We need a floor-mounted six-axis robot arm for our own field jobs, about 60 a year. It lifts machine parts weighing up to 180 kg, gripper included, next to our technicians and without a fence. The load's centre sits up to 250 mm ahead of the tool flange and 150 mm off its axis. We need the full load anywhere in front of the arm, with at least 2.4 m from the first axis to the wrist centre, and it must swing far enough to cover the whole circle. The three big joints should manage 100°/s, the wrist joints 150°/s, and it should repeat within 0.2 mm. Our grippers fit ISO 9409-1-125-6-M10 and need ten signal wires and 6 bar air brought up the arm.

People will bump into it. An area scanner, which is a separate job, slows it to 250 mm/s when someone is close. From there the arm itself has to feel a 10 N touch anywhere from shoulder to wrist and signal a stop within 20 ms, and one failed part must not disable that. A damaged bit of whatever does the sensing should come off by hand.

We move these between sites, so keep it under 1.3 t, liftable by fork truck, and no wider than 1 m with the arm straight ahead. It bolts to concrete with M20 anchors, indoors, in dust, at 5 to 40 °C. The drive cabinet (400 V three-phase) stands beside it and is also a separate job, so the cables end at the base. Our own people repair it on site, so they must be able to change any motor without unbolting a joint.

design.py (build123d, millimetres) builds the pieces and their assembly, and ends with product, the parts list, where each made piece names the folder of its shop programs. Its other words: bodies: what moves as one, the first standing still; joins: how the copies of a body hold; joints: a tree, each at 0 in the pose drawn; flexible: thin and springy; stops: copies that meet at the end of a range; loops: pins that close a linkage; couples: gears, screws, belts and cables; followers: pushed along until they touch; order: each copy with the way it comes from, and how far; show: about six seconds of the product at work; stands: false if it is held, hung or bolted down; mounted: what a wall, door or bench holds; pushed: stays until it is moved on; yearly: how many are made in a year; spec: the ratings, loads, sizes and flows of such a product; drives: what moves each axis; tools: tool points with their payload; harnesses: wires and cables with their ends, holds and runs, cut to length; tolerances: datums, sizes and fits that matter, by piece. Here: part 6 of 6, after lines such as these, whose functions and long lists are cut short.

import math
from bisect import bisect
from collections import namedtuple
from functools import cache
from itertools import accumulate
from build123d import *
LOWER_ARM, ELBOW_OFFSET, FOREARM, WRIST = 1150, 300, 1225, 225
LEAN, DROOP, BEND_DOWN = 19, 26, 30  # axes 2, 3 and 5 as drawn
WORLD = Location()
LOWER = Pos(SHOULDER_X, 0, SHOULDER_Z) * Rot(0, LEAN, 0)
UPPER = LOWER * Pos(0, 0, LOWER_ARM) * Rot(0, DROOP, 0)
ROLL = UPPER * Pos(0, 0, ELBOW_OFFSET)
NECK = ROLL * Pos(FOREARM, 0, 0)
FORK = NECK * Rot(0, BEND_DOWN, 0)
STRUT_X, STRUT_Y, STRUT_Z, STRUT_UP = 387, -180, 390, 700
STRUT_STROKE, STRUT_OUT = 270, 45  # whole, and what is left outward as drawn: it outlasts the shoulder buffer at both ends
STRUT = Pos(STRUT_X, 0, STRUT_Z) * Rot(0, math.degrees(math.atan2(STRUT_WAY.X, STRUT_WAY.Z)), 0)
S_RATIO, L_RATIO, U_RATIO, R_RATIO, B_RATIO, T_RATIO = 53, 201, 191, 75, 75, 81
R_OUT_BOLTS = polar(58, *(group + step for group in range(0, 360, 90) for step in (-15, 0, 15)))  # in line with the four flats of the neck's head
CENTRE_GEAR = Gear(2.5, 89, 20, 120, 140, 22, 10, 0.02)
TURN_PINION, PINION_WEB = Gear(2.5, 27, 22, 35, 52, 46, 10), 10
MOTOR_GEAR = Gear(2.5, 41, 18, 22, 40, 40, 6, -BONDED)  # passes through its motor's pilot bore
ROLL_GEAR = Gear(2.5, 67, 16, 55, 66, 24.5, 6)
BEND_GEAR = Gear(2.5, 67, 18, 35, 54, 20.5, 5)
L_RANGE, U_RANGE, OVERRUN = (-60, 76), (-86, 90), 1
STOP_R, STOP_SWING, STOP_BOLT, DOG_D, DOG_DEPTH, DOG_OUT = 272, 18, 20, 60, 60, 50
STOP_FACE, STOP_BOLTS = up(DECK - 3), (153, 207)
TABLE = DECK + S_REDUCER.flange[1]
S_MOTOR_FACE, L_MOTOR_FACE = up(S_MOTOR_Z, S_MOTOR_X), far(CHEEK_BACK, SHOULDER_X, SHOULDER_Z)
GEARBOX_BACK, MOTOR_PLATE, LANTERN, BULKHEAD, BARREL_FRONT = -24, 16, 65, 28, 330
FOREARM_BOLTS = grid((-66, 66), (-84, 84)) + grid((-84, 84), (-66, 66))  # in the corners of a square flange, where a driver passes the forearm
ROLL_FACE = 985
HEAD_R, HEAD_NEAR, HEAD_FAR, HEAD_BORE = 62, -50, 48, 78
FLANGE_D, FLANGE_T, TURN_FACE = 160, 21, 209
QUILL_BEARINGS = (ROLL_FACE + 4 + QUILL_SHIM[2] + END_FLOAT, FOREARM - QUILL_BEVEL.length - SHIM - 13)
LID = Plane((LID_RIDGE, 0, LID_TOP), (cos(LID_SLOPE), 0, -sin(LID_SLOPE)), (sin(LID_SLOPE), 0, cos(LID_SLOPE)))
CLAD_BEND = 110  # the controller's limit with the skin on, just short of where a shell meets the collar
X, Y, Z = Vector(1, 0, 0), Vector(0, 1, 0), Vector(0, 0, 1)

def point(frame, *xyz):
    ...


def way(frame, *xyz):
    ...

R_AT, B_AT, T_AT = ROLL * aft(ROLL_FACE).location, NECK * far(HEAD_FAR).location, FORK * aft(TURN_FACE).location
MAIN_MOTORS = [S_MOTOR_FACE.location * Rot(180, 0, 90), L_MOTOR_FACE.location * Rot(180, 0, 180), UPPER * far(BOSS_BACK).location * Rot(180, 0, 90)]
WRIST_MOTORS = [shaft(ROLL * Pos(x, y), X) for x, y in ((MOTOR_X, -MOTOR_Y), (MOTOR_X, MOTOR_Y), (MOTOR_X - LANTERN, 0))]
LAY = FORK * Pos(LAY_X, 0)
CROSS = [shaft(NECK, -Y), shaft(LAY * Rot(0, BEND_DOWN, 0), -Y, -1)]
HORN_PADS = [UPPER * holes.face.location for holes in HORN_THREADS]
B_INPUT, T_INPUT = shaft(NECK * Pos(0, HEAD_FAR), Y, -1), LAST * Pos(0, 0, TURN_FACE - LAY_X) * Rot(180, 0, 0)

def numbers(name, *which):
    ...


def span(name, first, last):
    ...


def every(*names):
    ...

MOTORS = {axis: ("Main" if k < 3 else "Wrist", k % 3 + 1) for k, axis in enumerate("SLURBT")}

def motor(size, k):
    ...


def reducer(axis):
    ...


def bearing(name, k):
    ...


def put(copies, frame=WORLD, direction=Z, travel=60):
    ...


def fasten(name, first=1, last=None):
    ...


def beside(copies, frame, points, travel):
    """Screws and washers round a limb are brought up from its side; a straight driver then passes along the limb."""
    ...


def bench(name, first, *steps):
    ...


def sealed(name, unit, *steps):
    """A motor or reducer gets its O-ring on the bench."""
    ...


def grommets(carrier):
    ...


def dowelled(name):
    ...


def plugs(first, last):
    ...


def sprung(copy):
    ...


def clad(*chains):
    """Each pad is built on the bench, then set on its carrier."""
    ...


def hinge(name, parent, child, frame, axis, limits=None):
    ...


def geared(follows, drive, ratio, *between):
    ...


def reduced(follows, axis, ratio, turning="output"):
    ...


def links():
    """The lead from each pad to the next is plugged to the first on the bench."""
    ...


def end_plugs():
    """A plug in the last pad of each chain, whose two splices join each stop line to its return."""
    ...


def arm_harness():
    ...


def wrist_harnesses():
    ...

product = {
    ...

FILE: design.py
    "joints": [
        hinge("S", "base", "turntable", Pos(0, 0, TABLE), Z, [-180, 180]),
        hinge("L", "turntable", "lower arm", LOWER, Y, [limit - LEAN for limit in L_RANGE]),
        hinge("U", "lower arm", "upper arm", UPPER, -Y, [limit + DROOP for limit in U_RANGE]),
        hinge("R", "upper arm", "neck", ROLL * Pos(ROLL_FACE, 0), X, [-360, 360]),
        hinge("B", "neck", "fork", FORK, Y, [-CLAD_BEND - BEND_DOWN, CLAD_BEND - BEND_DOWN]),
        hinge("T", "fork", "flange", FORK * Pos(TURN_FACE, 0), X, [-360, 360]),
        hinge("strut", "turntable", "strut tube", STRUT * Pos(0, STRUT_Y), Y, [-59, 46]),
        {"name": "strut stroke", "type": "slide", "on": "strut tube", "moves": "strut rod", "at": point(STRUT, 0, STRUT_Y, 620), "axis": way(STRUT, Z), "range": [STRUT_OUT - STRUT_STROKE, STRUT_OUT]},
        hinge("S stop", "base", "stop slider", STOP_FACE.location, Z, [-STOP_SWING, STOP_SWING]),
        hinge("S input", "turntable", "S input", Pos(0, 0, TABLE), Z),
        hinge("S rotor", "turntable", "S rotor", S_MOTOR_FACE.location, Z),
        hinge("L rotor", "turntable", "L rotor", L_MOTOR_FACE.location, Z),
        hinge("U rotor", "upper arm", "U rotor", MAIN_MOTORS[2], Z),
        hinge("R shaft", "upper arm", "R shaft", ROLL * Pos(BULKHEAD, 0), X),
        hinge("R rotor", "upper arm", "R rotor", WRIST_MOTORS[0], Z),
        hinge("B input", "neck", "B input", B_AT, Z),
        hinge("B shaft", "neck", "B shaft", ROLL * Pos(QUILL_BEARINGS[1], 0), X),  # its rear end runs in the roll shaft
        hinge("B rotor", "upper arm", "B rotor", WRIST_MOTORS[1], Z),
        hinge("T input", "fork", "T input", T_AT, -Z),
        hinge("T lay shaft", "fork", "T lay shaft", LAY * Pos(0, HEAD_NEAR), Y),
        hinge("T cross shaft", "neck", "T cross shaft", NECK * Pos(0, HEAD_NEAR), Y),
        hinge("T rotor", "neck", "T rotor", WRIST_MOTORS[2], Z),  # its rear end runs in its motor on the upper arm
    ],
    "stops": [{"joint": "S stop", "at": side * STOP_SWING, "between": ["Stop slider-1", "Stop bolt-1"]} for side in (-1, 1)],
    "followers": [{"joint": "S stop", "between": ["Stop slider-1", "Stop dog-1"], "pushed": True}],
    "loops": [{"between": ["strut rod", "lower arm"], "at": point(LOWER, 0, STRUT_Y, STRUT_UP), "axis": [0, 1, 0]}],
    "couples": [
        reduced("S input", "S", S_RATIO - 1),  # as the turntable sees it
        geared("S rotor", "S input", -CENTRE_GEAR.teeth / TURN_PINION.teeth, "Turn pinion-1", "Centre gear-1"),
        reduced("L rotor", "L", L_RATIO),
        reduced("U rotor", "U", -U_RATIO),
        reduced("R shaft", "R", R_RATIO),
        geared("R rotor", "R shaft", -ROLL_GEAR.teeth / MOTOR_GEAR.teeth, "Motor gear-1", "Roll gear-1"),
        reduced("B input", "B", 1 - B_RATIO, "case"),
        geared("B shaft", "B input", 1, "Quill bevel-1", "Large bevel-1"),
        geared("B rotor", "B shaft", -BEND_GEAR.teeth / MOTOR_GEAR.teeth, "Motor gear-2", "Bend gear-1"),  # the motor adds the turn of R
        reduced("T input", "T", T_RATIO),
        geared("T lay shaft", "T input", 1, "Small bevel-3", "Small bevel-4"),
        geared("T cross shaft", "T lay shaft", -1, "Side gear-1", "Side gear-2"),  # the motor adds the turn of B
        geared("T rotor", "T cross shaft", -1, "Small bevel-1", "Small bevel-2"),
    ],
    # Rated: the motor's torque through its gearing at 80%, or the reducer's rating if that is less
    "drives": [
        {"joint": "S", "by": ["Main stator-1", "Main rotor-1"], "rated": 4350, "peak": 11000, "speed": 125, "brake": True},
        {"joint": "L", "by": ["Main stator-2", "Main rotor-2"], "rated": 5100, "peak": 14500, "speed": 115, "brake": True},  # the strut adds 8700 fully forward, 4700 fully back
        {"joint": "U", "by": ["Main stator-3", "Main rotor-3"], "rated": 4850, "peak": 12000, "speed": 125, "brake": True},
        {"joint": "R", "by": ["Wrist stator-1", "Wrist rotor-1"], "rated": 1000, "peak": 2400, "speed": 182, "brake": True},
        {"joint": "B", "by": ["Wrist stator-2", "Wrist rotor-2"], "rated": 1000, "peak": 2400, "speed": 175, "brake": True, "with": "R"},
        {"joint": "T", "by": ["Wrist stator-3", "Wrist rotor-3"], "rated": 618, "peak": 1500, "speed": 265, "brake": True, "with": "R"},  # and with B
    ],
    "harnesses": [arm_harness(), *links(), *end_plugs(), *wrist_harnesses()],
    "tools": [{"on": "Tool flange-1", "at": point(FORK, WRIST, 0, 0), "payload_kg": 180}],
    # Flanges and covers that close a gear room go on with liquid gasket, which is not drawn
    "order": [
        # Base and first axis
        {"put": ["Base-1"]}, dowelled("S case"), put("Tube seal-2"), fasten("Drain plug"),
        bench("stop", "Stop slider-1", put("Stop buffer-1", WORLD, -Y, 20), put("Stop buffer-2", WORLD, Y, 20), fasten("Stop buffer screw", 1, 2), fasten("Stop buffer screw", 3)),
        put("@stop"), put(span("Stop bolt", 1, 2)),
        *(sealed(f"{axis} reducer", reducer(axis)) for axis in "SLUR"), *(sealed(f"{axis} motor", motor(*unit)) for axis, unit in MOTORS.items() if axis in "LU"),
        put("@S reducer"), fasten("Base bolt"), put(span("Shroud bracket", 1, 6), travel=80), fasten("Bracket screw", 1, 6),
        put("Shroud band-1", travel=150), *(fasten("Shroud screw", k, k) for k in range(1, 7)), put("Centre gear-1"), put("Tube seal-1"),
        bench("turntable", "Turntable-1", put("Cable tube-1", travel=180), put(span("Shroud bracket", 7, 12), WORLD, -Z), fasten("Bracket screw", 7, 12), put(numbers("Tie mount", 2, 6), WORLD, -X), put("Tie mount-1", WORLD, -Y),
              dowelled("S output"), dowelled("L case"), put("Stop dog-1", WORLD, -Z, 70), put("Strut pin-1", WORLD, -Y)),
        put("@turntable", travel=180), fasten("Turntable bolt"), fasten("Grease plug", 1, 2),
        sealed("S motor", motor("Main", 1), put("Turn pinion-1", WORLD, -Z), fasten("Pinion screw")), put("@S motor"), fasten("Main motor bolt", 1, 4),
        # Shoulder
        put("@L reducer", WORLD, -Y, 340), fasten("Cheek bolt"), put("Shoulder buffer-1"), fasten("Buffer screw"), put("@L motor", WORLD, Y), fasten("Main motor bolt", 5, 8),
        fasten("Grease plug", 3, 4), fasten("Shroud post stud"), put(span("Post", 1, 2), WORLD, Y, 20),
        put("Long spacer-1"), put("Harness clip-1"), fasten("Post screw"),
        bench("stay", "Conduit stay-1", put("Conduit clamp-1", WORLD, Y), fasten("Clamp screw", 1, 2)), put("@stay"), fasten("Stay screw"),
        put(span("Short spacer", 1, 3), WORLD, -Y), put("Partition-1", WORLD, -Y, 40), fasten("Partition screw"),
        bench("lower arm", "Lower arm-1", dowelled("L output"), dowelled("U output"), put("Strut pin-2", WORLD, -Y), put(span("Port cover", 1, 2), WORLD, Y), fasten("Port screw"),
              put("Arm carrier-1", WORLD, Y, 200), fasten("Arm carrier screw")),
        put("@lower arm", WORLD, -Y), fasten("Shoulder bolt"),
        put(["Strut tube-1", "Strut rod-1"], WORLD, -Y), put(span("Pin cap", 1, 2), WORLD, -Y), fasten("Pin bolt"),  # empty; it gets its nitrogen when the arm is whole
        # Elbow
        bench("motor guard", "Motor guard-1", put("Motor guard rim-1", WORLD, Y), put(span("Bumper", 1, 2), WORLD, -Y), put(span("Post", 3, 4), WORLD, Y), fasten("Guard post screw", 1, 2)),
        bench("elbow", "Elbow housing-1", dowelled("U case"), dowelled("forearm"), *(put(f"Elbow buffer-{k}", at, Z, 10) for k, at in enumerate(HORN_PADS, 1)),
              fasten("Elbow buffer screw", 1, 2), fasten("Elbow buffer screw", 3),
              put("@U reducer", WORLD, -Y), fasten("Boss bolt"), put("@motor guard", WORLD, Y), fasten("Motor guard screw"),
              put("@U motor", WORLD, Y), fasten("Main motor bolt", 9, 12), fasten("Grease plug", 5, 6), dowelled("plate 1"), dowelled("plate 2"),
              put(bearing("Roll shaft", 1), UPPER, -X, 80), put("Bearing retainer-1", UPPER, -X), fasten("Retainer screw")),
        put("@elbow", WORLD, Y), fasten("Elbow bolt"),
        # Forearm and its three shafts
        put("Roll shaft-1", UPPER, X, 340), put("Large key-1", UPPER, Z, 8), put("Roll gear-1", UPPER, -X), sprung("Roll snap ring-1"), put(bearing("Bend shaft", 1), UPPER, -X),
        bench("turn shaft", "Turn shaft-1", put(bearing("Turn shaft", 1), UPPER, -X, 70), sprung("Turn snap ring-1")),
        bench("bend shaft", "Bend shaft-1", put(bearing("Bend shaft", 2), UPPER, X), put("@turn shaft", UPPER, -X, 870), sprung("Bore snap ring-1"),
              put(bearing("Turn shaft", 2), UPPER, X, 130), put("Spline sleeve-1", UPPER, X, 100)),
        put("@bend shaft", UPPER, X, 950), sprung("Bend snap ring-1"), put("Small key-7", UPPER, Z, 8), put("Bend gear-1", UPPER, -X), sprung("Bend snap ring-2"),
        *(sealed(f"{axis} motor", motor(*MOTORS[axis]), put(hub, UPPER, X)) for axis, hub in zip("RBT", ("Motor gear-1", "Motor gear-2", "Coupling-1"))),
        put("Motor plate-1", UPPER, -X), fasten("Gearbox screw"), put("Motor lantern-1", UPPER, -X), put("@T motor", UPPER, -X, 90), fasten("Lantern screw"),
        put("@R motor", UPPER, -X, 65), put("@B motor", UPPER, -X, 65), fasten("Wrist motor screw"), *plugs(7, 8),
        put("Forearm-1", UPPER, X, 620), *beside(span("Forearm washer", 1, len(FOREARM_BOLTS)), ROLL, FOREARM_BOLTS, 50), *beside(every("Forearm bolt"), ROLL, FOREARM_BOLTS, 60),
        put("Roll seal-1", UPPER, X, 70), dowelled("R case"), put("@R reducer", UPPER, X, 80), fasten("Roll case screw"), *plugs(9, 10),
        put(["Slip ring stator-1", "Slip ring rotor-1"], UPPER, X), put("Collar carrier-1", UPPER, X), fasten("Slip ring screw"),
        # Wrist
        bench("quill", "Quill-1", put(bearing("Quill", 1), NECK, -X, 150), put(bearing("Quill", 2), NECK, X), put("Needle bearing-1", NECK, -X), put("Needle bearing-2", NECK, X),
              put("Large shim-1", NECK, X), put("Quill key-1", NECK, Z)),
        bench("spindle", "Spindle-1", put("Small key-1", NECK, -Z), put("Small bevel-1", NECK, X), put("Small shim-1", NECK, -X, 380), put("Thrust bearing-1", NECK, -X, 380)),
        *(bench(name, sleeve, *first, put(bearing("Cross", 2 * k - 1), WORLD, Y), put(f"Cross shaft-{k}", WORLD, -Y, 90), put(bearing("Cross", 2 * k), WORLD, -Y),
                put(f"Small shim-{k + 1}", WORLD, Y), put(f"Small shim-{k + 4}", WORLD, -Y), put(span("Small key", 2 * k, 2 * k + 1), CROSS[k - 1], X), put(f"Small bevel-{k + 1}", WORLD, Y))
          for k, name, sleeve, *first in ((1, "trunnion", "Trunnion-1", put(bearing("Fork", 1), WORLD, Y)), (2, "cartridge", "Cartridge-1"))),
        sealed("bend reducer", reducer("B"), put("Large shim-2", WORLD, -Y), {"put": ["Quill key-2"], "path": [[v * 5 for v in way(B_INPUT, X)], [0, -60, 0]]}, put("Large bevel-1", WORLD, -Y)),
        sealed("turn reducer", reducer("T"), put("Small shim-4", FORK, -X), put("Small key-6", T_INPUT, X), put("Small bevel-4", FORK, -X)),
        # The quill's gear goes in from the side, and is pressed home through the spindle's way
        bench("neck", "Wrist neck-1", dowelled("R output"), put("@quill", NECK, -X, 240), {"put": ["Quill bevel-1"], "path": [[v * 43 for v in way(NECK, X)], [0, 100, 0]]},
              put("@spindle", NECK, X, 470), put("Small shim-7", NECK, -X), sprung("Small snap ring-1"), put("Quill shim-1", NECK, -X, 180), put("Head cap-1", NECK, X), *plugs(11, 12)),
        put("@neck", NECK, X, 200), *beside(every("Neck screw"), NECK, R_OUT_BOLTS, 55),
        put("Wrist fork-1", FORK, X, 200), put("@trunnion", WORLD, -Y, 100), fasten("Trunnion screw"),  # pressed in by its bearing's outer ring
        dowelled("B case"), dowelled("B output"), put("@bend reducer", WORLD, Y, 80), fasten("Bend case screw"), fasten("Head bolt"), put("Bend cover-1", WORLD, Y), fasten("Bend cover screw"),
        put("@cartridge", WORLD, -Y, 100), fasten("Cartridge screw"), put("Side gear-1", WORLD, -Y), put("Side gear-2", WORLD, -Y), sprung("Small snap ring-2"), sprung("Small snap ring-3"),
        put("Gear cover-1", WORLD, -Y), fasten("Gear cover screw"), put(numbers("Tie mount", 3, 5), WORLD, -Y), put("Tie mount-4", UPPER, Z - Y),
        dowelled("T case"), put("@turn reducer", FORK, X, 80), fasten("Turn case screw"), put(span("Grease plug", 13, 14), FORK), put(span("Grease plug", 15, 16), FORK, -Z),
        bench("flange", "Tool flange-1", dowelled("T output"), put("Flange cap-1", FORK, X)), put("@flange", FORK, X), fasten("Flange bolt"),
        # Guards, carriers, shroud and skin
        bench("strut guard", "Strut guard-1", *grommets("Strut guard-1")), put("@strut guard", WORLD, -Y, 120), fasten("Strut guard screw"),
        bench("panel", "Panel carrier-1", put(span("Conduit clamp", 2, 3), WORLD, Y), fasten("Clamp screw", 3, 6), *grommets("Panel carrier-1")),
        put(span("Long spacer", 2, 5), WORLD, -Y), put("@panel", WORLD, -Y), fasten("Panel screw"),
        bench("saddle", "Elbow carrier-1", put("Conduit clamp-4", WORLD, Y), fasten("Clamp screw", 7, 8), *grommets("Elbow carrier-1"),
              put(["Tool socket-2", "Air union-2"], UPPER, -X), put(numbers("Bulkhead nut", 2, 4), UPPER, X, 20),
              put("Rear hatch-1", UPPER, -X, 70), fasten("Hatch screw", 1, 4), put("Side hatch-1", WORLD, Y), fasten("Hatch screw", 5)),
        put(span("Short spacer", 4, 6), UPPER), put("Long spacer-6", WORLD, -Y, 20), put("@saddle", UPPER, Z, 700), fasten("Roof screw"), fasten("Wing screw"), fasten("Guard post screw", 3),
        put("Forearm carrier-1", UPPER, Z, 110), fasten("Forearm carrier screw", 1, 2), put("Forearm carrier-2", UPPER, -Z, 110), fasten("Forearm carrier screw", 3, 4),
        # The harness is laid; its clamp and earth are screwed through the open box, and the plate closes it
        put("Trunk clamp-1", WORLD, -X, 280), fasten("Clip screw"), fasten("Earth screw"),
        bench("connector plate", "Connector plate-1", put([*span("Socket", 1, 3), "Tool socket-1", "Air union-1"], WORLD, -X), fasten("Socket screw"), put(numbers("Bulkhead nut", 1, 3), WORLD, X, 20),
              put("Earth bar-1", WORLD, X), fasten("Earth bar screw")),
        put("@connector plate", WORLD, -X), fasten("Box screw"), put("Encoder battery-1", WORLD, -X), fasten("Battery screw"),
        *clad("strut", "arm", "panel", "forearm", "near", "far", "wrist", "collar"),
        bench("far shroud", "Far shroud-1", put("Shroud hood-1", WORLD, -Y)), put("@far shroud", WORLD, Y, 450), *(fasten("Shroud screw", k, k) for k in range(10, 13)), fasten("Shroud post screw"),
        bench("near shroud", "Near shroud-1", put("Shroud lid-1"), put("Shroud block-1", LID.location), fasten("Block screw")),
        put("@near shroud", WORLD, -Y, 480), *(fasten("Shroud screw", k, k) for k in range(7, 10)),
        put("Front cover-1", WORLD, X, 30), fasten("Front cover screw"),
    ],
    "show": [
        {"move": {"L": 26, "U": 14, "B": 3}, "seconds": 1},
        {"move": {"L": -24, "U": 8, "B": 47}, "seconds": 1},
        {"move": {"S": 100, "L": -44, "U": 4, "R": 90, "B": 30, "T": 180}, "seconds": 1.5},
        {"move": {"S": 130, "L": 20, "U": 22, "R": 0, "B": 17, "T": 90}, "seconds": 1.2},
        {"move": {"S": 0, "L": 0, "U": 0, "R": 0, "B": 0, "T": 0}, "seconds": 1.6},
    ],
    "stands": False,
    "mounted": ["Base-1"],
    "spec": {"grams": 1115000, "mates": [["Tool flange-1", "PCD 125"]]},
}
